Hand-over after the visit to the joint purchasing office of the regional health services.

Their central medical stores need a low driverless robot that drives under a storage rack, lifts it and takes it to the picker. They will tender for 500 a year.

**Racks (fixed)**
- 900 mm square and up to 600 kg, with the underside 275 to 285 mm above the floor. Corner legs leave 760 mm clear both ways.
- The load's centre may lie 1.0 m above the floor and 80 mm off the middle.
- When carried, the feet must clear the floor by 20 mm.
- The robot must turn on the spot beneath a rack, and show the picker any side of it.

**Robot**
- At most 1,000 mm long, 700 mm wide and 180 kg, for the mezzanine.
- At least 1.8 m/s empty and 1.2 m/s laden. A lift and a quarter turn of the rack may take 4 s each.
- Eight hours of mixed work from one charge.

**Site**
- Indoor concrete, with local dips and humps up to 8 mm.
- 40 mm code labels lie on the floor and under the middle of each rack; the robot must read both.
- The 48 V charging docks have two contacts 48 mm apart, 124 mm above the floor.

**People**
- Staff walk the same aisles. The tender asks for ISO 3691-4, with personnel detection to PL d, and for no moving gap that can crush a finger (ISO 13854).
- A robot that fails in an aisle must be movable by hand, even with a flat battery.
- The stores' own fitters must change a battery within 10 minutes with hand tools.

We have the usual shops of a vehicle and machine builder: machining, sheet work, welding, plastics, printing, painting and assembly. Outside we can call on foundries, forges, extruders, toolmakers, gear cutters, spring makers, heat treaters, platers, electronics assemblers and the drive and sensor trade.

The designer's answer:

**1. The rack sets the height and the stroke**

The deck's top lies at 254 mm, 21 mm under the lowest rack. Raised by 60 mm to 314 mm, it holds the highest rack's feet 29 mm off the floor, and so 21 mm over an 8 mm hump, before the lift gives under load. A top at 250 mm would leave only 17 mm there. The body is 906 × 632 mm with round corners. Turning on the spot it sweeps a circle of about 960 mm, and the legs leave 1,075 mm across the diagonal.

I design for a load centre 1.2 m up and 100 mm off the middle. The lift raises about 655 kg with its own frame and deck, or 6.4 kN. Laden, the robot weighs 760 kg.

**2. A hinge keeps the drive wheels on the floor**

Two wheels in the middle let the robot turn on the spot. On a rigid chassis with a caster at each end, a dip would take the load off them. Sprung drive wheels lose too: 570 N of traction at a friction of 0.35 needs 1.6 kN on the wheels, and the empty robot weighs only 1.57 kN, so the springs would lift it off its casters.

The chassis is therefore two halves on a cross hinge 50 mm ahead of the axle. The front half stands on both wheels and one caster; the rear half hangs on the hinge and one caster. All four supports carry until the hinge meets its stop. An 8 mm dip under the wheels turns the hinge by up to 2.5° of its 3°.

The price is a narrow base at the ends. Laden, I limit the ramps to 0.6 m/s². I estimate that each wheel then keeps at least 640 N; this is still to be tested. At a friction of 0.35 such a wheel passes 224 N, not its 285 N share on a start, so the starting ramp must drop to about 0.4 m/s² or the drive must shift thrust to the other wheel.

**3. Driving**

- Need: 760 kg × 0.6 m/s² + 1.5% rolling drag = 570 N, or 26 N m a wheel.
- Given: a 2.39 N m motor through 14:1, rated 31 N m at the wheel.
- Speed: 3,000 rpm / 14 on a 180 mm wheel is 2.0 m/s.
- Bearings: the wheel sits round the reducer's nose, so 3 kN acts about 27 mm from its bearing. That is 81 N m; a side push of 1 kN at the tyre adds 90 N m, against 235 N m allowed.

**4. A crank lifts the rack**

Four ball screws would have to keep in step across the hinge. With a 5 mm lead they would also push back with 5 N m at rest, so a brake would always hold the rack. A crank of 30 mm throw gives the 60 mm in half a turn and ends on a dead centre both ways.

- Need: 6.4 kN × 30 mm × 1.11 for the rod's slant = 213 N m before friction.
- Given: 245 N m rated and 612 N m peak, from a 164:1 cycloidal reducer.
- Bearings: the slanting rod's 7.2 kN at 47 mm tilts the reducer with 0.34 kN m of 0.78.
- The 20 mm crank pin bends with 7.2 kN × 8 mm, or 75 MPa round its screw hole.

**5. A parallelogram keeps the deck level**

Four rockers with 90 mm arms and two tie rods guide the frame. The rear pair stands on short swinging links on the rear half, so the lift does not lock the hinge.

The rod stands 111 mm right of centre. With the load 100 mm to the left, the frame tries to roll with 6.4 kN × 211 mm = 1.35 kN m. Across 0.36 m and a 90 mm arm, that puts 0.34 kN m into the 34 mm shaft that joins the front rockers, or 44 MPa. Even with the load 80 mm off, the shaft twists by about 0.5°, which lowers the rack's left feet by over 1 mm. A tie rod pulls most with the lift raised and the load off to the left and rear: about 7 kN, if front and rear share the roll equally. Pivots are 20 mm steel, hardened but for the shaft's own ends, in dry bushes, which need no grease.

**6. The deck turns under the rack**

A slewing ring of 320 mm bore carries the deck. Its teeth are outside, so the middle stays free for a camera on the frame that looks up through the deck. Nothing passes the endless axis, and no slip ring is needed.

A 900 mm rack of 600 kg has 81 kg m², so 1 rad/s² takes 81 N m. The drive gives 240 N m at 77°/s, and a quarter turn takes 2.5 s.

**7. Fingers**

A bellows shuts the lift in from shells to frame. Its cover rises with the deck, 6 mm below it, which is too little for a finger. The lowered deck clears the lid by 58 mm, the aerial by 44 mm and the wheel arches by 29 mm. At the hinge's full swing the last shrinks to just under the 25 mm that a finger needs.

The whole deck stays within 342 mm of its axis, so its corners turn 25 mm behind the scanner's head and 25 mm higher. At the hinge's full swing both shrink to about 20 mm, which leaves 28 mm on the slant. A deck that reached over the head would come within about 18 mm of it.

**8. Seeing, stopping and moving a dead robot**

- A scanner on the nose, two stop buttons and two rubber edges feed a safety relay. It reads both wheel encoders and picks the scanner's field from speed and load.
- If the controlled stop fails, the brakes give 2 × 2 N m × 14 / 0.09 m = 620 N.
- Nothing scans to the rear, so the robot only creeps backward onto its dock, at 0.1 m/s.
- A tail button frees the wheel brakes. A rescue socket feeds it from an outside 24 V supply when the battery is flat.

**9. Cables**

Most cables that cross the hinge do so in slack bows, tied to a rest on each half. Those of the rising frame hang in two loops between clamps, so the plugs carry no pull.

**Making, at 500 a year**

- Chassis halves: A356 sand castings, heat treated to T6 and machined. Welded trays would need dozens of pads set one by one; here ribs, caster wells and pads come from one pattern for each half. The sand asks for draft and flared rib roots.
- Shells, lid and panels: injection-moulded ABS, 3 mm thick with 1.5° draft. Openings lean 3° so that the mould halves shut on each other.
- Lenses: moulded polycarbonate.
- Tie rods, links, front rockers and lift frame: S355 plate, laser cut, with seats bored afterwards. The portals are plasma cut from 25 mm plate and milled after welding.
- Rear rockers, link feet, clevis and crank: milled steel, each fork's eyes bored in one pass.
- Deck: 16 mm aluminium plate, routed on both faces.
- Wheels: turned steel hubs with polyurethane moulded round a raised crown.
- Gear brackets: milled aluminium. Small brackets: laser-cut steel sheet, bent.
- Bought: motors, reducers, ring, casters, bellows, battery, drivers, sensors, bushes and screws.

**Assembly and service**

1. Join the castings with the hinge pins; fit springs, casters and drive units.
2. Fit the lift drive and link feet.
3. Build the frame with its four rockers on the bench, lower it in as one, then pin the links and ties.
4. Fit pinion, ring, electrics, bumpers and lights; slide in the battery.
5. Fit the front panel, shells, bellows, cover and lid, then the deck, and the rear panel last.

The battery comes out at the tail after four panel screws, the plugs of panel and battery, and two screws. The lid draws off forward and opens the way to drivers and relay. The wheels come off from outside. Most other work needs the deck off.

**Check**

| Target | Verdict |
|---|---|
| 600 kg | To be tested: the lift needs 213 of 245 N m before friction, and the castings are unproven |
| Load centre 1.0 m up, 80 mm off | To be tested |
| Pass under 275 mm | Met: 254 mm |
| Feet 20 mm clear | Met on a level floor: 29 mm, less over 1 mm for the shaft's twist; missed over an 8 mm hump, where just under 20 mm is left, and by more if a wheel stands in a dip at the same time |
| 1,000 × 700 mm; turn beneath the rack | Met: 906 × 632 mm; 960 mm circle |
| Show any side of the rack | Met: the deck turns without end |
| 180 kg | To be weighed; estimate 160 kg |
| 1.8 and 1.2 m/s | Met: 2.0 and 1.5 m/s |
| Lift and quarter turn in 4 s | Met: half a crank turn takes 1.6 s plus ramps; 2.5 s |
| Eight hours | To be tested: 48 V × 24 Ah allows a mean of 144 W, less than steady laden driving needs |
| 8 mm dips and humps | Met for one at a time: up to 2.5° of 3°; missed with the wheels in a dip and a caster on a hump, which needs up to 3.7° |
| Code labels | To be tested |
| Dock contacts | Met: 48 mm apart, 124 mm high |
| ISO 3691-4, PL d | Missed behind the robot, where a turning rack's corners pass unscanned, and in front, where its legs break the scanner's field; the rest to be tested |
| Finger gaps | Missed: the deck closes on the rack as it lifts, and at the hinge's full swing the slot between the shells moves by up to 8 mm and the deck comes just within 25 mm of the wheel arches |
| Moved by hand | Release provided; push to be tested |
| Battery in 10 minutes | To be tested |

Weak spots: the castings depend on their heat treatment, as I estimate a little over 100 MPa in rare cases. A dip deeper than about 10 mm puts the hinge on its stop.

**Next**

None of this is in the model that follows yet; 1 to 4 hold up its release.

1. Add a PL d scanner at the tail, for which room must be found beside the battery, so that the lift stops while anyone is within reach of the rack. A turning rack's legs would break its field too, so let racks turn only at picking places where fixed PL d guards round them can stop the deck; the stores have still to agree to this.
2. Give the hinge 5°, for the wheels in a dip and both casters on humps (2 × 2.5°). Shells and bellows then need more play: the shells' edges would move by up to 13 mm, and their slot is 12 mm wide. The deck's corners must also draw in to 338 mm from its axis: at 342 mm they would come within about 23 mm of the scanner's head, too little for a finger. The wheel arches must drop by 4 mm, as the deck would come within about 22 mm of them.
3. Cover the slot between the shells with a soft rubber lip, sized for that swing. It must lie flat, as the deck passes close above the wheel arches; a trial has to show that it gives way without tearing.
4. Lift the feet about 11 mm higher, as a wheel in a dip lowers them by up to 10 mm. A longer crank throw needs a stronger lift drive; a thicker deck takes from the 21 mm under the lowest rack.
5. Add up the draw of a mixed shift, once the stores have given its runs and loads; above 144 W the pack must grow, at a cost in weight and room.
6. Lower the laden starting ramp to about 0.4 m/s², or let the drive shift thrust to the wheel that carries more.

design.py (build123d, millimetres) builds the pieces and their assembly, and ends with product, the parts list, where each made piece names the folder of its shop programs. Its other words: bodies: what moves as one, the first standing still; joins: how the copies of a body hold; joints: a tree, each at 0 in the pose drawn; stops: copies that meet at the end of a range; loops: pins that close a linkage; couples: gears, screws, belts and cables; rolls: how it runs on the floor; springs: their two ends; cables: drawn only; order: each copy with the way it comes from, and how far; show: about six seconds of the product at work; along: threaded on before the wire is fixed; slings: cloth or cord fast to two bodies; carries: the load of its use; yearly: how many are made in a year; spec: the ratings, loads, sizes and flows of such a product; drives: what moves each axis; tools: tool points with their payload; unit: two parts of one bought reducer or screw. Part 1 of 5:

FILE: design.py
"""Latent lifting robot for 600 kg racks: hinged chassis, two drive wheels, crank lift and turning deck.

X is forward, Y left, Z up; the origin lies on the floor between the drive wheels. Pieces of the rear half
are drawn with their end toward +X, like those of the front half, and are placed turned half round.
Where the halves differ, a list gives the front's size and then the rear's.
"""

from collections import namedtuple
from functools import cache
from math import acos, asin, atan2, cos, degrees, hypot, pi, radians, sin, sqrt, tan

from build123d import *


# ---- Body plan: straight sides, round corners, bowed ends
HALF_WIDTH, NOSE_X, CORNER_R, END_R = 305, 445, 95, 700
SHELL_GAP = 12
WALL, DRAFT = 3, 1.5
SHUT_OFF = 3  # the lean of the openings' edges, along which the moulds' halves shut on each other
INSIDE_R, BOSS_R = WALL / 2, 1  # inside corners between the mouldings' walls, and at the roots of their bosses
RIM_Z, TOP_Z, COLLAR_Z = 54, 180, 214
SHOULDER_Z, SHOULDER_IN = 147, 23  # the broad chamfer of the front shell
SEAM, LID_X, LID_NOSE = [(130, 170), (165, 156)], 88, (133, 133)  # the service lid's edge along the shoulder, its rear end, its half width and lower edge on the nose
LID_PLAY, LID_COLLAR, LID_WINDOW = 0.4, 1.5, (44, 140, 75)  # the windows under the lid: their inset, and the x and y where they begin
LID_SCREW, LID_SCREW_IN, INSERT = (112, 260), 35, (5, 6)
NOSE_HALF = 125
LEDGE_Z, LEDGE_H, LEDGE_IN, EDGE_Z, EDGE_IN = 136, 7, 3, 172, 15  # the two creases of the rear shell
NUMBER_FIELD = (125, 280, 100)  # from x, to x, lower edge
COLLAR = [(112, 238), (188, 210), (318, 68)]
COLLAR_LIP, COLLAR_TAB_X = 7, 286
ARCH = [(316, 98), (301, 112), (285, 115), (230, 120)]  # y, radius
ARCH_FACE_Y, ARCH_OPENING_R = 313, 95
ARCH_BLEND, EDGE_BLEND = 30, 10  # the arches' crowns, and the rear shell's top edge
SILL_X, SILL_OUT, SILL_Z = 180, 5, (65, 68)
SIDE_POSTS, LONG_POST, SHORT_POST = [(127, 209), (127, -209)], (298, 40), (298, -40)
LONG_POSTS = [[*SIDE_POSTS, LONG_POST], SIDE_POSTS]  # the rear half has none in the battery's way
SEAM_PLAY = 0.5
ROCKER_RELIEF = ((223, 172), 52)  # place and diameter of the cut in the collar's foot, under the lid, into which a front rocker rises

# ---- End panels and lights
FRONT_PANEL, REAR_PANEL = (238, 108, 2), (251, 160, 10)  # half width, top, corner
BUTTON_FLOOR_X, STOP_HOLE, SMALL_HOLE = 410, 22.3, 12.2  # IEC 60947-5-1 hole for the stop buttons
FRONT_STOP, REAR_STOP = (158, 82, 60, 40), (145, 117, 80, 52)  # y, z, width and height of the recess
EYE, EYE_FLOOR_X, EYE_WINDOW, EYE_SCREW_Y = (0, 82, 124, 38), 437, (68, 14), 46
DOCK, DOCK_FLOOR_X, CONTACT_Y = (0, 124, 104, 48), 425, 24
SMALL_RECESS, SMALL_FLOOR_X = 19, 402
LINE_LIGHTS = [(217, 92), (-217, 92)]
BUTTON_BAY, BUTTON_PITCH = (-100, 138, 72, 30), 22  # on and off, the wheel brakes' release and reset, on the tail
BREAKER_BAY, BREAKER_Z, BREAKER_HOLE, RESCUE_SOCKET = (-175, 122, 30, 64), 138, 23, (-209, 98)
STOP_FOOT_X, STOP_FOOT_YS, STOP_BRACKET_W = 390, (20, -20), 60
BRACKET_X, BRACKET_YS, BRACKET_ZS, BRACKET_FOOT_X = 410, (80, -150), (70, 96), 394  # the front panel's brackets
# The rear panel is the battery's hatch: four screws in its recesses hold it from outside to two posts beside the battery's way
TAIL_Y, TAIL_SCREW_ZS, TAIL_W, TAIL_T, TAIL_FOOT_X, TAIL_FOOT_PITCH = -BREAKER_BAY[0], (99, 115), 26, 5, 388, 13
LENS_TOP, LENS_END_Y, LENS_WALL, LENS_SHELF = 75, 192, 2.5, 31
FRONT_LENS_X, REAR_LENS_X = (252, 272), (249, 252)  # where its lower and its upper edge begin
LED_COUNT, LED_PITCH = 14, 14.5
LIGHT_BOARD_Z, LIGHT_BOARD_IN, LIGHT_BOARD_LEG = 59, (6, 30), 43
LIGHT_SCREW_IN, LIGHT_SCREW_LEG = 24, 14
BOARD_T = 1.6
AERIAL_AT, AERIAL_STUD = (340, 45), 8
SCANNER_X, SCANNER_BASE, SCANNER_HEAD_Z, SCANNER_TOP = 392, 56, 181, 213  # the lowered deck turns 25 mm behind the head and 25 mm higher, which leaves room for a finger, ISO 13854
SCANNER_Z, SCANNER_CASE, SCANNER_HOLES = 128, (80, 44), 44  # its case stands under the shell
BUMPER_X, BUMPER_Z, BUMPER_H, BUMPER_OUT, RAIL_IN = 172, 40.5, 25, 8, 12
BUMPER_HOLLOWS = [(15.5, 13, 2), (11, 17, 4)]  # contact chamber and buffer: from the rail's seat, height, width
RAIL_H, RAIL_DEPTH, RAIL_T, RAIL_LIP = 20, 8, 2, 2
LEAD_ANGLE, LEAD_D = 8.5, 6

# ---- Deck
DECK_Z, DECK_T, DECK_HALF, DECK_NOSE, DECK_CORNER = 254, 16, 277, 325, 200  # its corners stay within 342 mm of the axis, clear of the scanner's head
DECK_PCD, DECK_BORE, DECK_BORE_DEPTH = 400, 18, 11
DECK_DOWEL_ANGLES, DECK_DOWEL_DEPTH, LOOSE_DOWEL_HOLE = (90, 255), 7, 8.3  # not opposite, so that the deck fits one way only
WINDOW, WINDOW_R, LINER_T, LINER_FLANGE, LINER_PLAY = (140, 160), 8, 2, 14, 0.4
LINER_WELL, LINER_EYE = 30, 70  # how far the liner reaches below the deck, and the camera's hole in its floor
LINER_SCREWS = [(sx * 79, sy * 60) for sx in (1, -1) for sy in (1, -1)]
POCKET_X, POCKET, POCKET_DEPTH, CODE_PLATE = 266, (76, 104), 4, (62, 88, 1)

# ---- Bellows: it shuts the lift in from the shells' collar to a cover on the lift frame, over which the deck turns with 6 mm, too little for a finger
BELLOWS_IN, BELLOWS_FOLDS, BELLOWS_CREASE, BELLOWS_FRAME = (-1, 11), 6, 2, 1.5  # how far crests and roots lie inside the collar; the steel frame in each end
BELLOWS_TAB, BELLOWS_NUT = 18, (7, 4)  # the frames' tabs, and the clinch nuts under the upper ones
BELLOWS_NUTS = [(294, 0), *((x, sy * y) for x, y in ((200, 164), (98, 216)) for sy in (1, -1))]  # of one half
BELLOWS_SCREWS = [(end * x, end * y) for end in (1, -1) for x, y in BELLOWS_NUTS]
COVER_T, COVER_IN, COVER_BORE_R, COVER_EYE = 2, 1, 217, 26
COVER_POSTS, COVER_EAR = [(sx * 215, sy * 110) for sx in (1, -1) for sy in (1, -1)], 12

# ---- Wheels
WHEEL_D, WHEEL_W, WHEEL_OUT_Y, TYRE_EDGE = 180, 45, 316, 5
HUB_D, HUB_WEB, HUB_POCKETS = 156, 12, (132, 116)
CROWN_D, TYRE_LIP = 165, 3  # the hub has a raised crown, which the tyre wraps with a lip on each side
DISC_D, DISC_T, DISC_SINK, DISC_PCD, DISC_SCREWS = 142, 2, 4, 129, 8
DISC_VENT_PCD, DISC_VENT_D = 50, 4
DISC_RINGS, DISC_GROOVE = (82, 92, 102), (1.5, 0.4)  # fine rings in its face: their diameters, width and depth
AXLE_Z = WHEEL_D / 2

# ---- Fasteners
PITCH = {3: 0.5, 4: 0.7, 5: 0.8, 6: 1, 8: 1.25, 12: 1.25, 16: 2}  # M12 is the fine thread
TAP_DRILL = {3: 2.5, 4: 3.3, 5: 4.2, 6: 5, 8: 6.8, 12: 10.8}
CLEARANCE = {3: 3.4, 4: 4.5, 5: 5.5, 6: 6.6, 8: 9}
SINK = {6: 13.8, 8: 18.4}  # countersinks for ISO 10642 heads
THREAD_DEPTH, DOWEL_SEAT, DOWEL_DEPTH = 16, 8, 10  # blind M8 threads; a dowel's pressed end, and the hole that slips over it
DOWEL_SLOT = 2  # of two dowels, the second goes into a slot that is so much longer than wide, and points at the first
LEAD_IN, EDGE_BREAK = 0.5, 0.5

# ---- Chassis castings
FLOOR_Z, FLOOR_TOP, PAD_Z, LIP_Z, FLOOR_OUT, LIP_IN, RIM_IN = 20, 30, 34, 27, 3, 4, 20  # the lip under the bumper is flush with its rail
STOCK, ROOT, CUTTER = 2.5, 3, 16  # machining stock, root of ribs, the cutter that leaves the inside corners
FRONT_EDGE_X, REAR_EDGE_X, WHEEL_CUT_Y = -68, 76, 267
CASTER_ATS, WELL_D, WELL_WALL, WELL_Z, WELL_TOP, CASTER_SEAT_D = [(340, -60), (343, -88)], 138, 7, 100, 111, 76
CASTER_D, CASTER_TRAIL = 75, 22
WELL_WEB = (55, 88, -46, 26, 51)  # it joins the well to the rim: from and to x and y, counted from the caster, and its top
POST_Z, BEAM_TOP = 61, 94  # the beam carries the lift's load across to the wheels
HINGE_X, HINGE_Z, HINGE_SWING = 50, 60, 3
FORK_Y, FORK_GAP, CHEEK, FORK_END_X, FORK_TOP, WALL_TOP = 63, 30, 12, 76, 85, 95
ARM_NOSE_R, ARM_TOP, ARM_ROOT_X = 21, 55, 70
SPRING_X, SPRING_D, SPRING_WIRE, SPRING_FREE, SPRING_COILS = -44, 27, 3.2, 52, 5
BAR, BAR_SCREW_Y, BAR_SLOT = (32, 164, 12), 36, (19, 13)
SLEEVE_D, SLEEVE_NECK, SLEEVE_BORE = 17, 12, 8.5
FLOOR_WINDOW = (84, 58)  # the floor camera sees 109 x 75 of the floor through it
CAMERA_SCREWS = [(sx * 14, sy * 42) for sx in (1, -1) for sy in (1, -1)]

# ---- Pivots: 20 mm pins in flanged dry bushes (ISO 3547-1, 20 x 23 x 11.5)
PIN_D, PIN_PLAY, BUSH_D, BUSH_FLANGE, BUSH_LENGTH, END_PLAY = 20, 0.04, 23, 1.5, 10, 0.2
BUSH_LEAD = 1.5  # the seat's chamfer takes the radius under the flange
PLATE_T, PRESS, DOWEL_PRESS = 12, 0.04, 0.02  # the interference of bushes, studs and spherical bearings, and of dowels
LINK_PLAY, FRAME_PLAY = 1, 1  # room beside each link, and beside the frame's milled legs
PIN_HEAD, PIN_HEX, PIN_PILOT, PIN_SHANK = (32, 2, 8), 19, (16, 11.5), 33  # flange diameter, flange, whole head; the pilot's diameter and length
LINK_CHEEK, STUD_COLLAR_D = 10, 28
KEEPER, KEEPER_HOLES, KEEPER_AT, KEEPER_GROOVE, KEEPER_SLOT = (30, 15, 3), 18, 15.7, 16, 3.4

# ---- Gearmotors
WHEEL_RATIO, LIFT_RATIO, TURN_RATIO = 14, 164, 30
DRIVE_Y, LIFT_X, LIFT_Y, LIFT_Z = 243, 156, -40, 97  # where each reducer bears on its bracket
# A reducer's flange, its circle of M5 screws and their pitch count, its nose and output, how far it reaches before and behind its seat; its bracket's plate and axle height
Reducer = namedtuple("Reducer", "flange circle screws nose output reach case plate drop")
WHEEL_SIZE = Reducer(118, 109, 8, 90, 68, 48, 21, 22, AXLE_Z - PAD_Z)  # flange planetary of size 90
LIFT_SIZE = Reducer(133, 123, 12, 113, 94, 42, 44, 36, LIFT_Z - PAD_Z)  # cycloidal of size 25
CASE_RIM, CASE_THREAD, FLANGE_PCD, SPIGOT_D = 8, 14, 52, 32
WHEEL_FLANGE_Y = DRIVE_Y + WHEEL_SIZE.reach
# IEC 60072 flanges: square, length, pilot, bolt circle, shaft, its length. The larger motor has the short shaft that its reducers are sold with.
SERVO_80, SERVO_60 = (80, 128, 70, 90, 19, 20), (60, 118, 50, 70, 14, 30)
CRADLE, CRADLE_TOP, CRADLE_GAP, CRADLE_PLAY, GEAR_BORE, GEAR_BORE_DEPTH = 24, -22, 64, 1.5, 14, 9
GEAR_FOOT_IN, GEAR_FOOT_THREAD, RELIEF_Z = (8, 9, 11), 13, 29.5  # the foot's screws from its ends, its face and its back; the pad is relieved under the reducer's flange

# ---- Lift: a crank and rod raise the frame, a parallelogram keeps it level
# The rear links stand halfway between wheels and caster. The rated load's centre may lie 100 mm off the deck's middle and 1.2 m above the floor:
# on the laden ramps of 0.6 m/s2 each wheel then keeps 640 N (friction 0.35 holds it), and each caster carries 0.1 to 3.7 kN.
STROKE, ROCKER_ARM, ROCKER_TIE = 60, 90, (-15, 70)
PIVOT_X, PIVOT_Z, SPAN = 243, 86, 425
THROW, ROD_LENGTH, ROD_EYE_R, JOINT_BEARING = STROKE / 2, 84, 25, (35, 12, 16)  # ISO 12240-1 GE20: outside, outer ring, inner ring
CRANK_R, CRANK_T, CRANK_BOSS, CRANK_STEP = 36, 16, 25, 5
CLEVIS_HALF, CLEVIS_R, CLEVIS_BRIDGE, CLEVIS_SCREW_XS, CLEVIS_SCREW_Y = 28, 16, 14, (5, -17), 18  # its screws stand back from the gear guard
PORTAL_Y, GIRDER_Z, LEG_R, LEG_FLARE, TAB_XS, TAB, TAB_PLAY = 148, 152, 17, 52, (-125, 115), (40, 10), (3, 0.6)
PORTAL_PLATE, PORTAL_T, PORTAL_STEP_Z = 25, 20.5, 165  # after welding, the outer faces below the step are milled to 337 +-0.1 across the frame; the stock takes up plate, slot and weld
TIP_R, KNEE, KNEE_R = 18, (-175, 94), 26  # the rear leg bends back under the shell
SHAFT_D, SHAFT_SPIGOT, SHAFT_HOLE = 34, 30, 30.1
PILLOW_T, PILLOW_R, PILLOW_HALF, PILLOW_FOOT, PILLOW_SCREW_X, PILLOW_DOWEL_X = 20, 18, 38, 16, 29, 16
LINK_Z, FOOT_R, FOOT_LOBE, FOOT_EAR, FOOT_SCREW_X, FOOT_DOWEL_Y, FOOT_SLOT = 52, 14, (15, 9, 6), (42, 10), 34, 12, 52
FRAME_Z, FRAME_R, FRAME_BORE_R, FRAME_WEB, FRAME_HALF, FRAME_ENDS, SEAT_DEPTH, SEAT_R = 193, 223, 148, 70, 181, (-195, 186), 1, 196
PORTAL_TAIL = -190  # frame and portals end short of the bellows' foot, which leans toward them when the rear caster rides up
SWITCH_Y, SWITCH_SCREW_YS = 212, (250, 266)
# The frame's cables hang in two slack loops, each from a clamp under the frame to one on a post of the chassis: its two places and the clamps' bore.
MOTOR_LOOP, SIGNAL_LOOP = ((270.5, -40), (277, 146), 10), ((-24, 105), (-160, 105), 8)
MOTOR_SAG, SIGNAL_SAG = STROKE / 2, 38  # how deep they hang under the lowered frame; the signal loop also spans the chassis hinge
LOOP_CLAMP, LOOP_BOSS_Z, LOOP_EAR = (32, 12, 2.5), 39, 9  # a clamp's stand-off, width and wall

# ---- Deck turn
MODULE, RING_TEETH, PINION_TEETH, BACKLASH = 2.5, 170, 22, 0.1
RING_BORE, RING_RACE, RING_PCD, RING_H, RING_STEP = 320, 370, 342, 34, 6
RING_INNER_H, RING_THREAD = 27, 18
DIAMOND_HEAD = (7.9, 2, 6)  # the ring's second pin, across from the pinion: diameter over its lands, their width, and its width between them
PINION_ANGLE, PINION_Z, PINION_W, PINION_BORE, PINION_KEY = 15, 208, 20, 16, 5  # DIN 6885 key
TURN_BOX, TURN_PILOT, TURN_PCD, TURN_NECK = (62, 64), 50, 70, 43
ZERO_AT, ZERO_FLAG, SENSING_GAP = (0, 135), (20, 11.5, 6), 2  # DIN 464 M5: head, its height, shank; away from it the switch has 13.5 mm of air before it
FENCE_R, FENCE_END_R, FENCE_T, FENCE_H = 218, 44, 4, 25  # the gear guard, on which the cover lies

# ---- Electrics, each as (x, y, length, width, height) on its own half
DRIVER_SIZE, DRIVER_Y, BAY_Y = (160, 60, 50), 238, 247
LEFT_DRIVER, RIGHT_DRIVER, RELAY = (256, DRIVER_Y, *DRIVER_SIZE), (256, -DRIVER_Y, *DRIVER_SIZE), (330, -173, 90, 48, 70)
COMPUTER, SPEAKER = (228, -BAY_Y, 160, 50, 62), (332, -198, 84, 44, 30)
CHOPPER, CONTACTOR, FUSE, CONVERTER = (183, BAY_Y, 70, 50, 40), (254, BAY_Y, 60, 50, 62), (318, BAY_Y, 56, 44, 44), (332, 185, 84, 50, 36)
BOXES = [(LEFT_DRIVER, RIGHT_DRIVER, RELAY), (COMPUTER, SPEAKER, CHOPPER, CONTACTOR, FUSE, CONVERTER)]
# The battery slides in through the shell's tail opening, on rails that are flush with the rim, onto two pins in the front wall, and is held by two screws.
BATTERY, BATTERY_NOSE, BATTERY_LUGS, BATTERY_LUG_T = (228, 69, 270, 148, 104), (20, 24), [(372, 14), (372, 102)], 4  # its nose reaches over the wall
BREAKER = (64, 38, 85)  # the main breaker's case with its terminal cover
BRIDGE_X, BRIDGE_W, BRIDGE_YS, BRIDGE_Z = 322, 34, (-46, -36, -21, 146), 163  # the cable bridge over the battery: foot's end, screws, upright, shelf's end; the shelf's top
BATTERY_WALL, BATTERY_PINS, BATTERY_PIN = (82, 90, -145, 145, 74), [(24, 64), (114, 64)], (8, 24)
WALL_RUN_OUT = 70  # how far each end of the battery's wall slopes down to the floor
BATTERY_RAILS = [(104, 372, 0, 10), (104, 372, 53, 73), (104, 372, 128, 138), (365, 379, -24, 139)]
IO_BOARD_ATS, IO_BOARD, IO_BOARD_HOLES = [(323, 128, 44), (217, -77, 58)], (78, 136), (68, 126)
SHEET_T, BRACKET_T = 2, 3
REST_X, REST_YS, REST_Z = 134, (298, 292, 275, 265, 224), 146  # cable rests: foot's end, screw, upright, tie's hole, shelf's end; the shelf's top
BOW_X, BOW_H = 116, 30  # the cables' slack bow between the rests: where it begins, and its height
TERMINAL_T, TERMINAL_REACH, TERMINAL_LENGTH = 1.2, 13, 14
CONTACT_PAD, CONTACT_STUD = (28, 5), (18, 6.2, 2.5)  # diameter and height; length, and the diameter and width of its relief
SCANNER_FEET = [(336, -18), (336, 0)]

# ---- Places that follow from these sizes
SWING = degrees(asin(THROW / ROCKER_ARM))  # the rockers stand this far below level, and rise as far above it
REAR_PIVOT_X = PIVOT_X - SPAN
TIP_X, TIP_Z = PIVOT_X - ROCKER_ARM * cos(radians(SWING)), PIVOT_Z - THROW
TIE_DX = ROCKER_TIE[0] * cos(radians(SWING)) - ROCKER_TIE[1] * sin(radians(SWING))
TIE_Z = PIVOT_Z + ROCKER_TIE[0] * sin(radians(SWING)) + ROCKER_TIE[1] * cos(radians(SWING))
PORTAL_FACE_Y = PORTAL_Y + PORTAL_T
ROCKER_Y = PORTAL_FACE_Y + FRAME_PLAY + BUSH_FLANGE
TIE_Y = ROCKER_Y + PLATE_T + LINK_PLAY + BUSH_FLANGE
PILLOW_Y = ROCKER_Y + PLATE_T + END_PLAY + BUSH_FLANGE
JOURNAL = PLATE_T + BUSH_FLANGE + 2 * LINK_PLAY
LINK_FORK, LINK_FORK_Y = JOURNAL + 2 * LINK_CHEEK, ROCKER_Y + PLATE_T - LINK_CHEEK  # width and inner face of the forks round ties and links
FORK_WIDTH = FORK_GAP + 2 * CHEEK
ARM_WIDTH = FORK_GAP - 2 * (BUSH_FLANGE + END_PLAY)
CRANK_Y = LIFT_Y - LIFT_SIZE.reach
ROD_Y = CRANK_Y - CRANK_T - CRANK_STEP - JOINT_BEARING[2] / 2
ROD_Z = (LIFT_Z - THROW, LIFT_Z - THROW + ROD_LENGTH)
RING_Z = FRAME_Z + PLATE_T - SEAT_DEPTH
PINION_R = MODULE * (RING_TEETH + PINION_TEETH) / 2
COVER_Z = FRAME_Z + PLATE_T + FENCE_H
LOOP_Z = FRAME_Z - LOOP_CLAMP[0]
LOOP_POST = LOOP_Z - LOOP_CLAMP[0] - LOOP_BOSS_Z
TAIL_BUTTONS = [(BUTTON_BAY[0] + k * BUTTON_PITCH, BUTTON_BAY[1]) for k in (1, 0, -1)]
TAIL_SCREWS = [(side * TAIL_Y, z) for side in (1, -1) for z in TAIL_SCREW_ZS]


# ======================================================================== shared forms

SIDES, FLIP = (1, -1), Rot(180, 0, 0)  # left and right; upside down


def lean(height, angle=DRAFT):
    """What a drafted wall gives way over that height."""
    return height * tan(radians(angle))


def polar(radius, angle, about=(0, 0)):
    return about[0] + radius * cos(radians(angle)), about[1] + radius * sin(radians(angle))


def ring_of(diameter, count, start=0):
    return [polar(diameter / 2, start + 360 * k / count) for k in range(count)]


def corner_of(half=HALF_WIDTH, nose=NOSE_X, corner=CORNER_R):
    """The centre of the left corner of a plan, and the angle at which the bowed end meets it."""
    angle = asin((half - corner) / (END_R - corner))
    return (nose - END_R + (END_R - corner) * cos(angle), half - corner), degrees(angle)


CORNER, END_ANGLE = corner_of()
END_CENTRE = (NOSE_X - END_R, 0)
CORNER_TURN = (90 + END_ANGLE) / 2  # the way that the middle of the left corner looks


def outline(inset, start, half=HALF_WIDTH, nose=NOSE_X, corner=CORNER_R):
    """Half a plan, from the left side at x = start round the end to the right side."""
    (cx, cy), angle = corner_of(half, nose, corner)
    with BuildLine() as line:
        Line((start, half - inset), (cx, half - inset))
        CenterArc((cx, cy), corner - inset, 90, angle - 90)
        CenterArc((nose - END_R, 0), END_R - inset, angle, -2 * angle)
        CenterArc((cx, -cy), corner - inset, -angle, angle - 90)
        Line((cx, inset - half), (start, inset - half))
    return line.wire()


def plan(inset, start=-20, **sizes):
    rim = outline(inset, start, **sizes)
    return Face(Wire([*rim.edges(), Edge.make_line(rim @ 1, rim @ 0)]))


def stacked(sections):
    """A solid with straight flanks through (face, z) sections."""
    return Solid.make_loft([face.outer_wire().moved(Pos(0, 0, z)) for face, z in sections], ruled=True)


def stepped(rows, start=-20):
    """Half a body through (inset, z) rows."""
    return stacked([(plan(inset, start), z) for inset, z in rows])


def flat(points):
    return Face(Wire.make_polygon(points))


def oblong(x0, x1, y0, y1, radius=0):
    with BuildSketch() as sketch:
        with Locations(((x0 + x1) / 2, (y0 + y1) / 2)):
            RectangleRounded(x1 - x0, y1 - y0, radius) if radius else Rectangle(x1 - x0, y1 - y0)
    return sketch.face()


def block(x0, x1, y0, y1, z0, z1):
    return Solid.make_box(x1 - x0, y1 - y0, z1 - z0, Plane((x0, y0, z0)))


def across(points, y0, y1):
    """A side view (x, z), drawn out from y0 to y1."""
    return Solid.extrude(flat([(x, y0, z) for x, z in points]), (0, y1 - y0, 0))


def along(points, x0, x1):
    """An end view (y, z), drawn out from x0 to x1."""
    return Solid.extrude(flat([(x0, y, z) for y, z in points]), (x1 - x0, 0, 0))


def turned(profile):
    """A round solid about Z from its (diameter, z) corners."""
    return Solid.revolve(flat([(d / 2, 0, z) for d, z in profile]), 360, Axis.Z)


def peg(at, diameter, z0, z1, taper=0):
    """An upright round of that diameter at z0, which narrows toward z1 by the taper."""
    base = Plane((*at, z0), z_dir=(0, 0, 1 if z1 > z0 else -1))
    if not taper:
        return Solid.make_cylinder(diameter / 2, abs(z1 - z0), base)
    return Solid.make_cone(diameter / 2, diameter / 2 - lean(abs(z1 - z0), taper), abs(z1 - z0), base)


def drill_depth(size, depth):
    """How deep a blind hole is drilled for that depth of thread."""
    return depth + round(2.5 * PITCH[size], 1)


def tapped(size, depth):
    """A blind thread down from the origin, with the drilled hole and its point below it."""
    core, end = TAP_DRILL[size], -drill_depth(size, depth)
    return turned([(0, 0), (size, 0), (size, -depth), (core, -depth), (core, end), (0, end - 0.3 * core)])


def reamed(diameter, depth):
    """A blind dowel hole down from the origin."""
    core = round(diameter - 0.2, 1)
    return turned([(0, 0), (diameter, 0), (diameter, -depth), (core, -depth), (core, -depth - 0.5), (0, -depth - 0.5 - 0.3 * core)])


def slotted(diameter, depth):
    """A blind dowel slot along X, down from the origin."""
    with BuildPart() as part:
        with BuildSketch():
            SlotCenterToCenter(DOWEL_SLOT, diameter)
        extrude(amount=-depth)
    return part.solid()


def countersunk(size, depth):
    """A clearance hole down from the origin, for a countersunk head."""
    return turned([(0, 0), (SINK[size], 0), (CLEARANCE[size], (CLEARANCE[size] - SINK[size]) / 2), (CLEARANCE[size], -depth), (0, -depth)])


def looking(at, way):
    """The place whose +Z points that way."""
    return Plane(at, z_dir=way).location


def axle(x, y, z, side):
    """A place on a cross axis: +Z points out of that side of the robot, and +Y up."""
    return Plane((x, y, z), x_dir=(-side, 0, 0), z_dir=(0, side, 0)).location


def hull_of(*rounds):
    """The taut outline round (x, y, radius) circles, which are given anticlockwise."""
    pairs = list(zip(rounds, rounds[1:] + rounds[:1]))
    ways = [degrees(atan2(b[1] - a[1], b[0] - a[0]) - acos((a[2] - b[2]) / hypot(b[0] - a[0], b[1] - a[1]))) for a, b in pairs]
    with BuildSketch() as sketch:
        with BuildLine():
            for (a, b), way, onward in zip(pairs, ways, ways[1:] + ways[:1]):
                Line(polar(a[2], way, a), polar(b[2], way, b))
                CenterArc(b[:2], b[2], way, (onward - way) % 360)
        make_face()
    return sketch.face()


def pierced(face, *holes):
    """A flat outline with (x, y, diameter) holes."""
    with BuildSketch() as sketch:
        add(face)
        for x, y, diameter in holes:
            with Locations((x, y)):
                Circle(diameter / 2, mode=Mode.SUBTRACT)
    return sketch.face()


def plate(face, thickness):
    with BuildPart() as part:
        extrude(face, amount=thickness, dir=(0, 0, 1))
    return part.part


def shifted(points, distance):
    """An open chain of corners, moved to its left by the distance."""
    normals = [Vector(a[1] - b[1], b[0] - a[0]).normalized() for a, b in zip(points, points[1:])]
    mitres = [(a + b) / (1 + a.dot(b)) for a, b in zip([normals[0], *normals], [*normals, normals[-1]])]
    return [(p[0] + m.X * distance, p[1] + m.Y * distance) for p, m in zip(points, mitres)]


def corners(part, hollow=True, least=70):
    """The edges at which the surface turns by more than so many degrees: the inside corners of a solid, or else its outside ones."""
    sides = {}
    for face in part.faces():
        for edge in face.edges():
            sides.setdefault(edge, []).append((face.normal_at(edge @ 0.5), edge % 0.5))
    turns = {edge: degrees(atan2(a.cross(b).dot(way), a.dot(b))) for edge, found in sides.items() for (a, way), (b, _) in zip(found, found[1:])}
    return ShapeList(edge for edge, turn in turns.items() if (-turn if hollow else turn) > least)


def underside(part):
    return part.faces().sort_by(Axis.Z)[0]


def both_sides(solid):
    return [solid, solid.mirror(Plane.XZ)]


def side_at(z):
    """How far the drafted side stands inside the plan at that height."""
    return lean(z - RIM_Z)


# ======================================================================== shells


def collar_plan(inset):
    left = [(-20, COLLAR[0][1]), *COLLAR]
    return flat(shifted(left + [(x, -y) for x, y in reversed(left)], -inset))


def arch_section(y, radius, foot, draft=DRAFT):
    """A half round on two drafted legs, about the axle."""
    x, z = polar(radius, draft, (0, AXLE_Z))
    toe = x + lean(z - foot, draft)
    crown = Edge.make_three_point_arc((x, y, z), (0, y, AXLE_Z + radius), (-x, y, z))
    return Wire([crown, *Wire.make_polygon([(-x, y, z), (-toe, y, foot), (toe, y, foot), (x, y, z)], close=False).edges()])


def arch(wall, foot):
    rows = shifted(ARCH, wall)
    rows[-1] = (rows[-1][0] - wall, rows[-1][1])
    face = [(200, foot), (ARCH_FACE_Y - wall - lean(foot - RIM_Z, 1), foot), (ARCH_FACE_Y - wall - lean(180, 1), RIM_Z + 180), (200, RIM_Z + 180)]
    with BuildPart() as part:
        add(Solid.make_loft([arch_section(y, r, foot - 1) for y, r in rows], ruled=True))
        fillet([edge for y, _ in rows[1:-1] for edge in part.edges().filter_by_position(Axis.Y, y - 0.01, y + 0.01)], ARCH_BLEND - wall)
        add(along(face, -20, 200), mode=Mode.INTERSECT)
        if wall:
            fillet(part.faces().sort_by(Axis.Y)[-1].edges().sort_by(Axis.Z)[1:], INSIDE_R)
    return part.solid()


def sill(wall, foot):
    out, (knee, top) = HALF_WIDTH + SILL_OUT - wall, (z - wall / 3 for z in SILL_Z)
    rows = [(out - side_at(foot), SILL_X - wall, foot), (out - side_at(knee), SILL_X - wall - 0.5, knee), (out - SILL_OUT - 2, SILL_X - wall - 3, top + 2)]
    with BuildPart() as part:
        add(stacked([(oblong(60, x, 280, y), z) for y, x, z in rows]))
        fillet([edge for edge in part.edges() if edge.center().Y > out - SILL_OUT and edge.center().Z > RIM_Z and edge.center().X > ARCH_OPENING_R], INSIDE_R)
    return part.solid()


def crease(part, z):
    """The edges that run round half a body at that height."""
    return [edge for edge in part.edges().filter_by_position(Axis.Z, z - 0.01, z + 0.01) if edge.center().X > 0]


def shoulder(wall):
    """All that lies outside the front shell's broad chamfer, which the nose interrupts."""
    slope = (SHOULDER_IN - side_at(SHOULDER_Z)) / (TOP_Z - SHOULDER_Z)
    rows = [(side_at(SHOULDER_Z) + slope * (z - SHOULDER_Z) + wall * hypot(1, slope), z) for z in (125, TOP_Z + 5)]
    cheek = [(NOSE_HALF - wall + lean(TOP_Z - z, 10), z) for z in (120, TOP_Z + 10)]
    with BuildPart() as part:
        add(block(-10, 500, -350, 350, 130, TOP_Z + 2))
        add(stepped(rows), mode=Mode.SUBTRACT)
        add(along(cheek + [(-y, z) for y, z in reversed(cheek)], 300, 520), mode=Mode.SUBTRACT)
    return part.part


def front_form(wall, play=0, radius=0):
    """The front body without collar and arches, made smaller by a wall all over and by the play at its sides, with that radius round its top and its nose."""
    with BuildPart() as part:
        add(stepped([(side_at(z) + wall + play, z) for z in (RIM_Z - wall, TOP_Z - wall)]))
        add(shoulder(wall + play), mode=Mode.SUBTRACT)
        if radius:
            fillet(corners(part), INSIDE_R)
            cheeks = [edge for edge in corners(part, hollow=False) if edge.center().X > CORNER[0] and SHOULDER_Z < edge.center().Z < SEAM[0][1]]
            fillet(crease(part, TOP_Z - wall) + cheeks, radius)
    return part.part


def rear_form(wall):
    foot, upper = RIM_Z - wall, [(side_at(z) + LEDGE_IN, z) for z in (LEDGE_Z + LEDGE_H, EDGE_Z)]
    rows = shifted([(side_at(foot), foot), (side_at(LEDGE_Z), LEDGE_Z), *upper, (EDGE_IN, TOP_Z), (60, TOP_Z)], -wall)[:-1]
    rows[0] = (side_at(foot) + wall, foot)
    with BuildPart() as part:
        add(stepped(rows))
        fillet([edge for _, z in rows[-2:] for edge in crease(part, z)], EDGE_BLEND - wall)
    return part.part


def collar(wall):
    return stacked([(collar_plan(wall + lean(z - TOP_Z, 2)), z) for z in (TOP_Z - 10, COLLAR_Z - wall)])


def shell_gap():
    """All that lies beyond a shell's end, which stands half the gap from the middle at the arch's crown."""
    return across([(-30, 40), (SHELL_GAP / 2 - lean(155, SHUT_OFF), 40), (SHELL_GAP / 2 + lean(35, SHUT_OFF), 230), (-30, 230)], -340, 340)


def shell_form(front, wall=0):
    """The outside of a shell as one solid or, with a wall, the room inside it."""
    foot = RIM_Z - wall
    with BuildPart() as part:
        add(front_form(wall) if front else rear_form(wall))
        add(both_sides(arch(wall, foot)) + both_sides(sill(wall, foot)))
        add(shell_gap(), mode=Mode.SUBTRACT)
        if not wall:
            fillet([edge for edge in corners(part, least=20) if edge.bounding_box().max.X < SILL_X + 1], INSIDE_R)
        add(collar(wall) - shell_gap())
    return part.part


LID_SCREWS = [(x, side * y) for x, y in (LID_SCREW, polar(CORNER_R - LID_SCREW_IN, CORNER_TURN, CORNER)) for side in SIDES]
SCANNER_HOLE = SCANNER_BASE / 2 + 2


def lid_field(grow):
    """All that lies above the lid's seam."""
    seam = [(x, z - grow) for x, z in ((LID_X - grow, SEAM[0][1]), *SEAM, (500, SEAM[1][1]))]
    half, low = LID_NOSE[0] + grow, LID_NOSE[1] - grow
    nose = [(half + lean(SEAM[1][1] + 5 - low, SHUT_OFF), SEAM[1][1] + 5), (half, low)]
    with BuildPart() as part:
        add(across([*seam, (500, TOP_Z + 2), (LID_X - grow, TOP_Z + 2)], -350, 350))
        add(along(nose + [(-y, z) for y, z in reversed(nose)], 400, 490))
    return part.part


def lid_recess():
    with BuildPart() as part:
        add(lid_field(SEAM_PLAY))
        add([front_form(WALL, LID_PLAY, WALL), collar(0)], mode=Mode.SUBTRACT)
    return part.part


def lid_ledge():
    """The shell's wall steps in under the lid, and has a boss for each of its screws."""
    with BuildPart() as part:
        add(lid_field(SEAM_PLAY + WALL))
        add([front_form(2 * WALL, LID_PLAY, INSIDE_R), collar(WALL)], mode=Mode.SUBTRACT)
        add([peg(at, 2 * INSERT[0], TOP_Z - WALL, TOP_Z - WALL - INSERT[1] - 2, 1) for at in LID_SCREWS])
    return part.part


def lid_windows():
    """The ledge is open at each side, over the drivers and their plugs."""
    inset, x, y = LID_WINDOW
    with BuildSketch(Plane.XY.offset(TOP_Z - WALL)) as windows:
        add(plan(inset, x))
        Rectangle(1000, 2 * y, mode=Mode.SUBTRACT)
        fillet(windows.vertices().group_by(Axis.X)[0] + windows.vertices().group_by(Axis.X)[-1], 8)
        add(collar_plan(-WALL), mode=Mode.SUBTRACT)
    return windows.sketch


def lid_skin():
    with BuildPart() as part:
        add(front_form(0))
        fillet(corners(part), INSIDE_R)
    return part.part


def make_service_lid():
    """It is open behind the scanner, so it draws off forward from under the deck. Its inner edge is chamfered, clear of the rebate's radius."""
    room = front_form(WALL, radius=INSIDE_R)
    with BuildPart() as part:
        add(lid_skin())
        add(room, mode=Mode.SUBTRACT)
        add(lid_field(0), mode=Mode.INTERSECT)
        extrude(collar_plan(-LID_COLLAR), amount=COLLAR_Z, dir=(0, 0, 1), mode=Mode.SUBTRACT)
        rim = [edge for edge in corners(part, hollow=False) if edge.center().Z < SEAM[1][1] or edge.center().X < SCANNER_X]
        chamfer([edge for edge in rim if room.distance_to(edge @ 0.5) < 0.01], INSIDE_R - SEAM_PLAY)
        extrude(oblong(COLLAR_TAB_X, SCANNER_X + SCANNER_HOLE, -SCANNER_HOLE, SCANNER_HOLE, 6), amount=COLLAR_Z, mode=Mode.SUBTRACT)
        add([peg(at, CLEARANCE[4], TOP_Z - WALL, TOP_Z) for at in LID_SCREWS], mode=Mode.SUBTRACT)
    return part.part


def panel_outline(panel, play):
    half, top, corner = panel[0] + play, panel[1] + play, panel[2]
    left = [(half + lean(top - corner - RIM_Z + 10, SHUT_OFF), RIM_Z - 10), (half, top - corner), (half - corner, top)]
    return left + [(-y, z) for y, z in reversed(left)]


def lens_room(begins, play):
    """What a left lens takes out of shell and panel."""
    low, high = (x - play for x in begins)
    top = LENS_TOP + play
    return stacked([(oblong(low + (high - low) * (z - RIM_Z) / (top - RIM_Z), 470, LENS_END_Y - play + side_at(z), 330), z) for z in (RIM_Z - 5, top)])


@cache
def shell_tools(front):
    """A shell's outside with all that opens upward, and its inside with all that opens downward."""
    with BuildPart() as openings:  # they run out past the skin, to where the core shuts on the cavity
        add(Solid.extrude(Face(arch_section(250, ARCH_OPENING_R, RIM_Z - 5, SHUT_OFF)), (0, 80, 0)))
        add(lens_room(FRONT_LENS_X if front else REAR_LENS_X, SEAM_PLAY))
        mirror(about=Plane.XZ)
        add(along(panel_outline(FRONT_PANEL if front else REAR_PANEL, SEAM_PLAY), 360, 470))
        add(stepped([(HALF_WIDTH - ARCH_FACE_Y - lean(COLLAR_Z - z, SHUT_OFF), z) for z in (RIM_Z - WALL, COLLAR_Z)]), mode=Mode.INTERSECT)
        add(shell_gap(), mode=Mode.SUBTRACT)
    with BuildPart() as inside:
        add(shell_form(front, WALL))
        if front:
            add(lid_ledge(), mode=Mode.SUBTRACT)
        fillet([edge for edge in corners(inside, hollow=False) if edge.center().X > SHELL_GAP and edge.center().Z > RIM_Z], INSIDE_R)
        split(bisect_by=Plane.XZ)
        mirror(about=Plane.XZ)
        add(openings.part)
        if front:
            extrude(lid_windows(), amount=WALL + 1, dir=(0, 0, -1))
            add(both_sides(peg(*ROCKER_RELIEF, TOP_Z - 2 * WALL - 1, TOP_Z - 1, 50)))
    with BuildSketch(Plane.XY.offset(COLLAR_Z - WALL)) as mouth:
        add(collar_plan(COLLAR_LIP))
        add(oblong(COLLAR_TAB_X, 330, -120, 120), mode=Mode.SUBTRACT)
        for x, y in SIDE_POSTS:
            with Locations((x, y * 1.05)):
                SlotOverall(40, 18, rotation=90, mode=Mode.SUBTRACT)
        with Locations(*LONG_POSTS[not front], SHORT_POST):
            Circle(3.5)
    with BuildPart() as outside:
        add(shell_form(front))
        if front:
            add(lid_recess(), mode=Mode.SUBTRACT)
        fillet(corners(outside), INSIDE_R)
        extrude(mouth.sketch, amount=10, mode=Mode.SUBTRACT)
        if front:
            hole = oblong(SCANNER_X - SCANNER_HOLE, SCANNER_X + SCANNER_HOLE, -SCANNER_HOLE, SCANNER_HOLE, 6)
            extrude(hole.moved(Pos(0, 0, TOP_Z - 2 * WALL)), amount=10, mode=Mode.SUBTRACT)
            add([peg(at, INSERT[0], TOP_Z - WALL, TOP_Z - WALL - INSERT[1] - 2) for at in LID_SCREWS], mode=Mode.SUBTRACT)
        else:
            add(peg(AERIAL_AT, 8.2, TOP_Z - WALL, TOP_Z + 5), mode=Mode.SUBTRACT)
            x0, x1, z = NUMBER_FIELD  # a flat for the robot's number, which fades out upward
            floor = HALF_WIDTH - side_at(z) - 0.55
            add(both_sides(along([(floor, z), (320, z), (320, LEDGE_Z), (floor - lean(LEDGE_Z - z, 0.55), LEDGE_Z)], x0, x1)), mode=Mode.SUBTRACT)
    return outside.part, inside.part


def moulded(outside, inside):
    with BuildPart() as part:
        add(outside)
        add(inside, mode=Mode.SUBTRACT)
    return part.part


def make_front_shell():
    return moulded(*shell_tools(True))


def make_rear_shell():
    return moulded(*shell_tools(False))


# ======================================================================== end panels, lenses, bumpers


def facing(x):
    """A plane across the robot, on which (y, z) are drawn."""
    return Plane.YZ.offset(x)


def recess(shape, floor, wall=0):
    """A drafted pocket (y, z, width, height) or (y, z) that opens toward +X, or the bulge behind it. A round one keeps a flat back for its nut."""
    with BuildPart() as part:
        if len(shape) == 2:
            add(peg(shape, SMALL_RECESS + 2 * wall, floor - wall, floor + 30, -2).moved(facing(0).location))
        else:
            with BuildSketch(facing(floor - wall)):
                with Locations(shape[:2]):
                    RectangleRounded(shape[2] + 2 * wall - 2, shape[3] + 2 * wall - 2, 3 + wall)
            extrude(amount=50, taper=-2)
        fillet(part.edges().group_by(Axis.X)[0], INSIDE_R + wall * (len(shape) > 2))
    return part.solid()


def screw_boss(y, z, end, depth=None):
    """A boss on a panel's back, and its pilot hole for a 3.5 mm screw, which is cored down to the wall."""
    depth = depth or round(END_CENTRE[0] + sqrt((END_R - side_at(z) - WALL) ** 2 - y ** 2) - end, 1)
    return [peg((y, z), d, end, end + length, taper).moved(facing(0).location) for d, length, taper in ((6.8, 40, -0.55), (2.9, depth, 0.5))]


def roots(room):
    """The edges at which bulges and bosses stand on a panel's back."""
    return [edge for edge in corners(room, hollow=False) if edge.center().X > CORNER[0] and RIM_Z < edge.center().Z < TOP_Z]

@cache
def panel_tools(front):
    """A panel's face with its pockets and holes, and the room behind it."""
    if front:
        pockets = [(FRONT_STOP, BUTTON_FLOOR_X), (EYE, EYE_FLOOR_X), *((at, SMALL_FLOOR_X) for at in LINE_LIGHTS)]
        holes = [(FRONT_STOP[:2], BUTTON_FLOOR_X, STOP_HOLE), *((at, SMALL_FLOOR_X, SMALL_HOLE) for at in LINE_LIGHTS)]
        bosses = [screw_boss(y, z, BRACKET_X) for y in BRACKET_YS for z in BRACKET_ZS]
        bosses += [screw_boss(side * EYE_SCREW_Y, EYE[1], EYE_FLOOR_X - 12, 9.5) for side in SIDES]
    else:
        pockets = [*((bay, BUTTON_FLOOR_X) for bay in (REAR_STOP, BUTTON_BAY, BREAKER_BAY)), (DOCK, DOCK_FLOOR_X), (RESCUE_SOCKET, SMALL_FLOOR_X)]
        holes = [(REAR_STOP[:2], BUTTON_FLOOR_X, STOP_HOLE), ((-TAIL_Y, BREAKER_Z), BUTTON_FLOOR_X, BREAKER_HOLE), (RESCUE_SOCKET, SMALL_FLOOR_X, SMALL_HOLE)]
        holes += [(at, BUTTON_FLOOR_X, SMALL_HOLE) for at in TAIL_BUTTONS] + [(at, BUTTON_FLOOR_X, CLEARANCE[5]) for at in TAIL_SCREWS]
        holes += [((side * CONTACT_Y, DOCK[1]), DOCK_FLOOR_X, 8.2) for side in SIDES]
    with BuildPart() as outside:
        add(stepped([(side_at(z), z) for z in (RIM_Z, TOP_Z)], 300))
        add(along(panel_outline(FRONT_PANEL if front else REAR_PANEL, 0), 360, 470), mode=Mode.INTERSECT)
        add(both_sides(lens_room(REAR_LENS_X, SEAM_PLAY)), mode=Mode.SUBTRACT)
        add([recess(*pocket) for pocket in pockets], mode=Mode.SUBTRACT)
        for at, floor, d in holes:
            add(peg(at, d, floor - WALL, floor + 1).moved(facing(0).location), mode=Mode.SUBTRACT)
        if front:
            with BuildSketch(facing(EYE_FLOOR_X - WALL)):
                with Locations(EYE[:2]):
                    SlotOverall(*EYE_WINDOW)
            extrude(amount=WALL + 1, mode=Mode.SUBTRACT)
    with BuildPart() as inside:
        add(stepped([(side_at(z) + WALL, z) for z in (RIM_Z - 40, TOP_Z + 20)], 290))
        add([recess(*pocket, WALL) for pocket in pockets], mode=Mode.SUBTRACT)
        fillet(roots(inside), INSIDE_R)
        if front:
            add([boss for boss, _ in bosses], mode=Mode.SUBTRACT)
            fillet(roots(inside), BOSS_R)
            add([pilot for _, pilot in bosses])
    return outside.part, inside.part


def make_front_panel():
    return moulded(*panel_tools(True))


def make_rear_panel():
    return moulded(*panel_tools(False))


# A light board is symmetric about the middle of its corner, so one board serves all four.
LIGHT_SWEEP = (90 - END_ANGLE) / 2


def on_light_board(inset, run):
    """A point and its outward direction, at that run along the plan from the middle of the corner."""
    arc = CORNER_R * radians(LIGHT_SWEEP)
    bent = max(-arc, min(arc, run))
    angle = degrees(bent / CORNER_R)
    return polar(run - bent, angle + 90, polar(CORNER_R - inset, angle)), angle


LIGHT_ARC = CORNER_R * radians(LIGHT_SWEEP)
LIGHT_HOLES = [on_light_board(LIGHT_SCREW_IN, side * (LIGHT_ARC + LIGHT_SCREW_LEG))[0] for side in SIDES]
LIGHT_PLACES = [Pos(CORNER[0], side * CORNER[1], LIGHT_BOARD_Z) * Rot(0, 0, side * CORNER_TURN) for side in SIDES]
LIGHT_SCREWS = [tuple((place * Pos(*hole)).position)[:2] for place in LIGHT_PLACES for hole in LIGHT_HOLES]


def make_light_board():
    ends = (-LIGHT_ARC - LIGHT_BOARD_LEG, -LIGHT_ARC, 0, LIGHT_ARC, LIGHT_ARC + LIGHT_BOARD_LEG)
    outer, inner = ([on_light_board(inset, run)[0] for run in ends] for inset in LIGHT_BOARD_IN)
    with BuildPart() as part:
        with BuildSketch():
            with BuildLine():
                ThreePointArc(*outer[1:4])
                Polyline(outer[3], outer[4], inner[4], inner[3])
                ThreePointArc(*inner[1:4])
                Polyline(inner[1], inner[0], outer[0], outer[1])
            make_face()
            with Locations(*LIGHT_HOLES):
                Circle(1.6, mode=Mode.SUBTRACT)
        extrude(amount=BOARD_T)
    return part.part


def lens(begins, side):
    """A clear wall round the corner, on a shelf that carries the light board."""
    shelf_z = RIM_Z + LENS_WALL
    with BuildPart() as part:
        add(stepped([(side_at(z) - 1, z) for z in (RIM_Z, LENS_TOP)], 200))
        add(stepped([(LENS_WALL - 0.4, shelf_z), (LENS_WALL - 0.7, LENS_TOP + 1)], 190), mode=Mode.SUBTRACT)
        add(stepped([(LENS_SHELF, RIM_Z - 1), (LENS_SHELF - 0.1, shelf_z + 1)], 190), mode=Mode.SUBTRACT)
        fillet(corners(part), LENS_WALL / 2)
        add(lens_room(begins, 0), mode=Mode.INTERSECT)
        add([peg(at, 7.5, shelf_z, LIGHT_BOARD_Z, 1) for at in LIGHT_SCREWS[:2]])
        fillet(corners(part), BOSS_R)
        add([peg(at, 3.6, LIGHT_BOARD_Z, RIM_Z, 1) for at in LIGHT_SCREWS[:2]], mode=Mode.SUBTRACT)
        if side < 0:
            mirror(about=Plane.XZ, mode=Mode.REPLACE)
    return part.part


def make_front_left_lens():
    return lens(FRONT_LENS_X, 1)


def make_front_right_lens():
    return lens(FRONT_LENS_X, -1)


def make_rear_left_lens():
    return lens(REAR_LENS_X, -1)


def make_rear_right_lens():
    return lens(REAR_LENS_X, 1)


def round_the_end(section):
    """A section (outward, up), led along the rail's seat from the left side to the right."""
    start = Plane((BUMPER_X, HALF_WIDTH - RAIL_IN, BUMPER_Z), x_dir=(0, 1, 0), z_dir=(1, 0, 0))
    return Solid.sweep(section.moved(start.location), outline(RAIL_IN, BUMPER_X).moved(Pos(0, 0, BUMPER_Z)))


def rail_screw_places():
    """Seven places on the rail's seat, each looking outward."""
    left = [((BUMPER_X + 25, HALF_WIDTH - RAIL_IN), 90), (polar(CORNER_R - RAIL_IN, CORNER_TURN, CORNER), CORNER_TURN), (polar(END_R - RAIL_IN, 11, END_CENTRE), 11)]
    spots = [*left, ((NOSE_X - RAIL_IN, 0), 0), *(((x, -y), -angle) for (x, y), angle in reversed(left))]
    return [Pos(*at, BUMPER_Z) * Rot(0, 0, angle) * Rot(0, 90, 0) for at, angle in spots]


RAIL_SCREWS = rail_screw_places()
LEAD_HOLE = Pos(*polar(END_R - RAIL_IN, LEAD_ANGLE, END_CENTRE), BUMPER_Z) * Rot(0, 0, LEAD_ANGLE) * Rot(0, 90, 0)  # for the safety edge's lead
RAIL_HALF = [(0, RAIL_H / 2), (RAIL_DEPTH, RAIL_H / 2), (RAIL_DEPTH, RAIL_H / 2 - RAIL_T - RAIL_LIP), (RAIL_DEPTH - RAIL_T, RAIL_H / 2 - RAIL_T - RAIL_LIP),
             (RAIL_DEPTH - RAIL_T, RAIL_H / 2 - RAIL_T), (RAIL_T, RAIL_H / 2 - RAIL_T)]
RAIL_SECTION = RAIL_HALF + [(u, -v) for u, v in reversed(RAIL_HALF)]


def make_bumper_rail():
    """The aluminium channel that the safety edge snaps into"""
    with BuildPart() as part:
        add(round_the_end(flat(RAIL_SECTION)))
        add([peg((0, 0), CLEARANCE[3], -1, RAIL_T + 1).moved(place) for place in RAIL_SCREWS], mode=Mode.SUBTRACT)
        add(peg((0, 0), LEAD_D, -1, RAIL_T + 1).moved(LEAD_HOLE), mode=Mode.SUBTRACT)
    return part.part


def make_bumper():
    """A rubber safety edge with two ridges and a barbed foot. It switches after 2 mm, and stands 12 mm before its rail and the casting's lip."""
    out, neck, barb = RAIL_IN + BUMPER_OUT, RAIL_H / 2 - RAIL_T - RAIL_LIP, RAIL_H / 2 - RAIL_T - 1.2
    half = [(4.2, 0), (4.2, 3.5), (RAIL_T, 3.5), (RAIL_T, neck - 1), (RAIL_DEPTH - RAIL_T, barb), (RAIL_DEPTH - RAIL_T, neck), (RAIL_DEPTH, neck),
            (RAIL_DEPTH, BUMPER_H / 2), (out - 2, BUMPER_H / 2), (out, 3), (out - 2, 0)]
    with BuildSketch() as section:
        Polygon(*half[1:], *((u, -v) for u, v in reversed(half[1:-1])), align=None)
        fillet([v for v in section.vertices() if abs(v.Y) > 12 and v.X > 15], 6)
        fillet(section.vertices().group_by(Axis.X)[-1], 3)
        for reach, height, width in BUMPER_HOLLOWS:
            with Locations((reach, 0)):
                SlotOverall(height, width, rotation=90, mode=Mode.SUBTRACT)
    with BuildPart() as part:
        add(round_the_end(section.face()))
    return part.part


# ======================================================================== deck (z = 0 is the plate's underside)


def deck_plan():
    with BuildSketch() as sketch:
        add(plan(0, 0, half=DECK_HALF, nose=DECK_NOSE, corner=DECK_CORNER))
        mirror(about=Plane.YZ)
    return sketch.face()


def window_plan(grow):
    x, y = (size / 2 + grow for size in WINDOW)
    return oblong(-x, x, -y, y, WINDOW_R + grow)


DECK_HOLES, DECK_DOWELS = ring_of(DECK_PCD, 6), [polar(DECK_PCD / 2, angle) for angle in DECK_DOWEL_ANGLES]
DECK_SLOT = Pos(*DECK_DOWELS[1]) * Rot(0, 0, sum(DECK_DOWEL_ANGLES) / 2 + 90) * FLIP
POCKET_PLAN = (POCKET_X - POCKET[0] / 2, POCKET_X + POCKET[0] / 2, -POCKET[1] / 2, POCKET[1] / 2, 5.5)
DECK_EDGE, LINER_THREAD, FLAG_THREAD = 1, 6, 7


def make_deck():
    with BuildPart() as part:
        extrude(deck_plan(), amount=DECK_T, dir=(0, 0, 1))
        extrude(window_plan(0), amount=DECK_T, mode=Mode.SUBTRACT)
        chamfer(part.edges().group_by(Axis.Z)[-1] + underside(part).inner_wires().edges(), DECK_EDGE)
        chamfer(underside(part).outer_wire().edges(), EDGE_BREAK)
        extrude(oblong(*POCKET_PLAN).moved(Pos(0, 0, DECK_T)), amount=-POCKET_DEPTH, mode=Mode.SUBTRACT)
        with Locations(*((x, y, DECK_T) for x, y in DECK_HOLES)):
            CounterBoreHole(CLEARANCE[8] / 2, DECK_BORE / 2, DECK_BORE_DEPTH)
        chamfer(corners(part, hollow=False).group_by(Axis.Z)[-1], EDGE_BREAK)
        add([tapped(4, LINER_THREAD).moved(Pos(*at) * FLIP) for at in LINER_SCREWS], mode=Mode.SUBTRACT)
        add([reamed(8, DECK_DOWEL_DEPTH).moved(Pos(*DECK_DOWELS[0]) * FLIP), slotted(8, DECK_DOWEL_DEPTH).moved(DECK_SLOT)], mode=Mode.SUBTRACT)
        add(tapped(5, FLAG_THREAD).moved(Pos(*ZERO_AT) * FLIP), mode=Mode.SUBTRACT)
    return part.part


def code_plate_plan():
    with BuildSketch() as sketch:
        RectangleRounded(*CODE_PLATE[:2], 2)
    return sketch.face()


def make_code_plate():
    return plate(code_plate_plan(), CODE_PLATE[2])


def liner_tools():
    """The outside of the black well in the deck's window, and its throat with the holes for camera and screws."""
    top, floor = DECK_T - 2 * DECK_EDGE, LINER_T - LINER_WELL
    with BuildPart() as outside:
        add(stacked([(window_plan(-LINER_PLAY), 0), (window_plan(-LINER_PLAY - lean(top, 1)), top)]))
        extrude(window_plan(LINER_FLANGE).moved(Pos(0, 0, -LINER_T)), amount=LINER_T)
        add(stacked([(window_plan(-LINER_PLAY + lean(floor, 1)), -LINER_WELL), (window_plan(-LINER_PLAY), -LINER_T)]))
        fillet(corners(outside), LINER_T / 2)
        fillet(outside.edges().group_by(Axis.Z)[0], 1.5 * LINER_T)
    with BuildPart() as inside:
        add(stacked([(window_plan(-LINER_T - LINER_PLAY - lean(top - floor, 1)), floor), (window_plan(-LINER_T - LINER_PLAY), top)]))
        fillet(inside.edges().group_by(Axis.Z)[0], LINER_T / 2)
        add([peg((0, 0), LINER_EYE, floor, -LINER_WELL, 1), *(peg(at, CLEARANCE[4], -LINER_T, 0) for at in LINER_SCREWS)])
    return outside.part, inside.part


def make_window_liner():
    return moulded(*liner_tools())


# ======================================================================== wheels (z = 0 is the reducer's flange, +z outward)

WHEEL_OUT = WHEEL_OUT_Y - WHEEL_FLANGE_Y
WHEEL_IN = WHEEL_OUT - WHEEL_W
DISC_Z, DISC_THREAD = WHEEL_OUT - DISC_SINK, 8
DISC_HOLES = ring_of(DISC_PCD, DISC_SCREWS, 180 / DISC_SCREWS)
FLANGE_HOLES = ring_of(FLANGE_PCD, 6)
HUB_INNER = [(HUB_POCKETS[0] + 2, WHEEL_IN), (HUB_POCKETS[0], WHEEL_IN + 1), (HUB_POCKETS[0], -2), (HUB_POCKETS[0] - 4, 0), (SPIGOT_D + 2, 0), (SPIGOT_D, 1), (SPIGOT_D, HUB_WEB)]
HUB_OUTER = [(DISC_D + 2, WHEEL_OUT), (DISC_D + 1, WHEEL_OUT - 0.5), (DISC_D + 1, DISC_Z), (HUB_POCKETS[1], DISC_Z), (HUB_POCKETS[1], HUB_WEB + 2), (HUB_POCKETS[1] - 4, HUB_WEB)]
TREAD_MIDDLE = (WHEEL_IN + WHEEL_OUT) / 2
HUB_RIM = [(HUB_D, WHEEL_IN), (HUB_D, WHEEL_IN + TYRE_LIP), (CROWN_D, WHEEL_IN + TYRE_LIP), (CROWN_D, WHEEL_OUT - TYRE_LIP), (HUB_D, WHEEL_OUT - TYRE_LIP), (HUB_D, WHEEL_OUT)]


def make_wheel_hub():
    with BuildPart() as part:
        add(turned([*HUB_INNER, *reversed(HUB_OUTER), *reversed(HUB_RIM)]))
        add([peg(at, CLEARANCE[8], 0, HUB_WEB) for at in FLANGE_HOLES], mode=Mode.SUBTRACT)
        add([tapped(3, DISC_THREAD).moved(Pos(*at, DISC_Z)) for at in DISC_HOLES], mode=Mode.SUBTRACT)
    return part.part
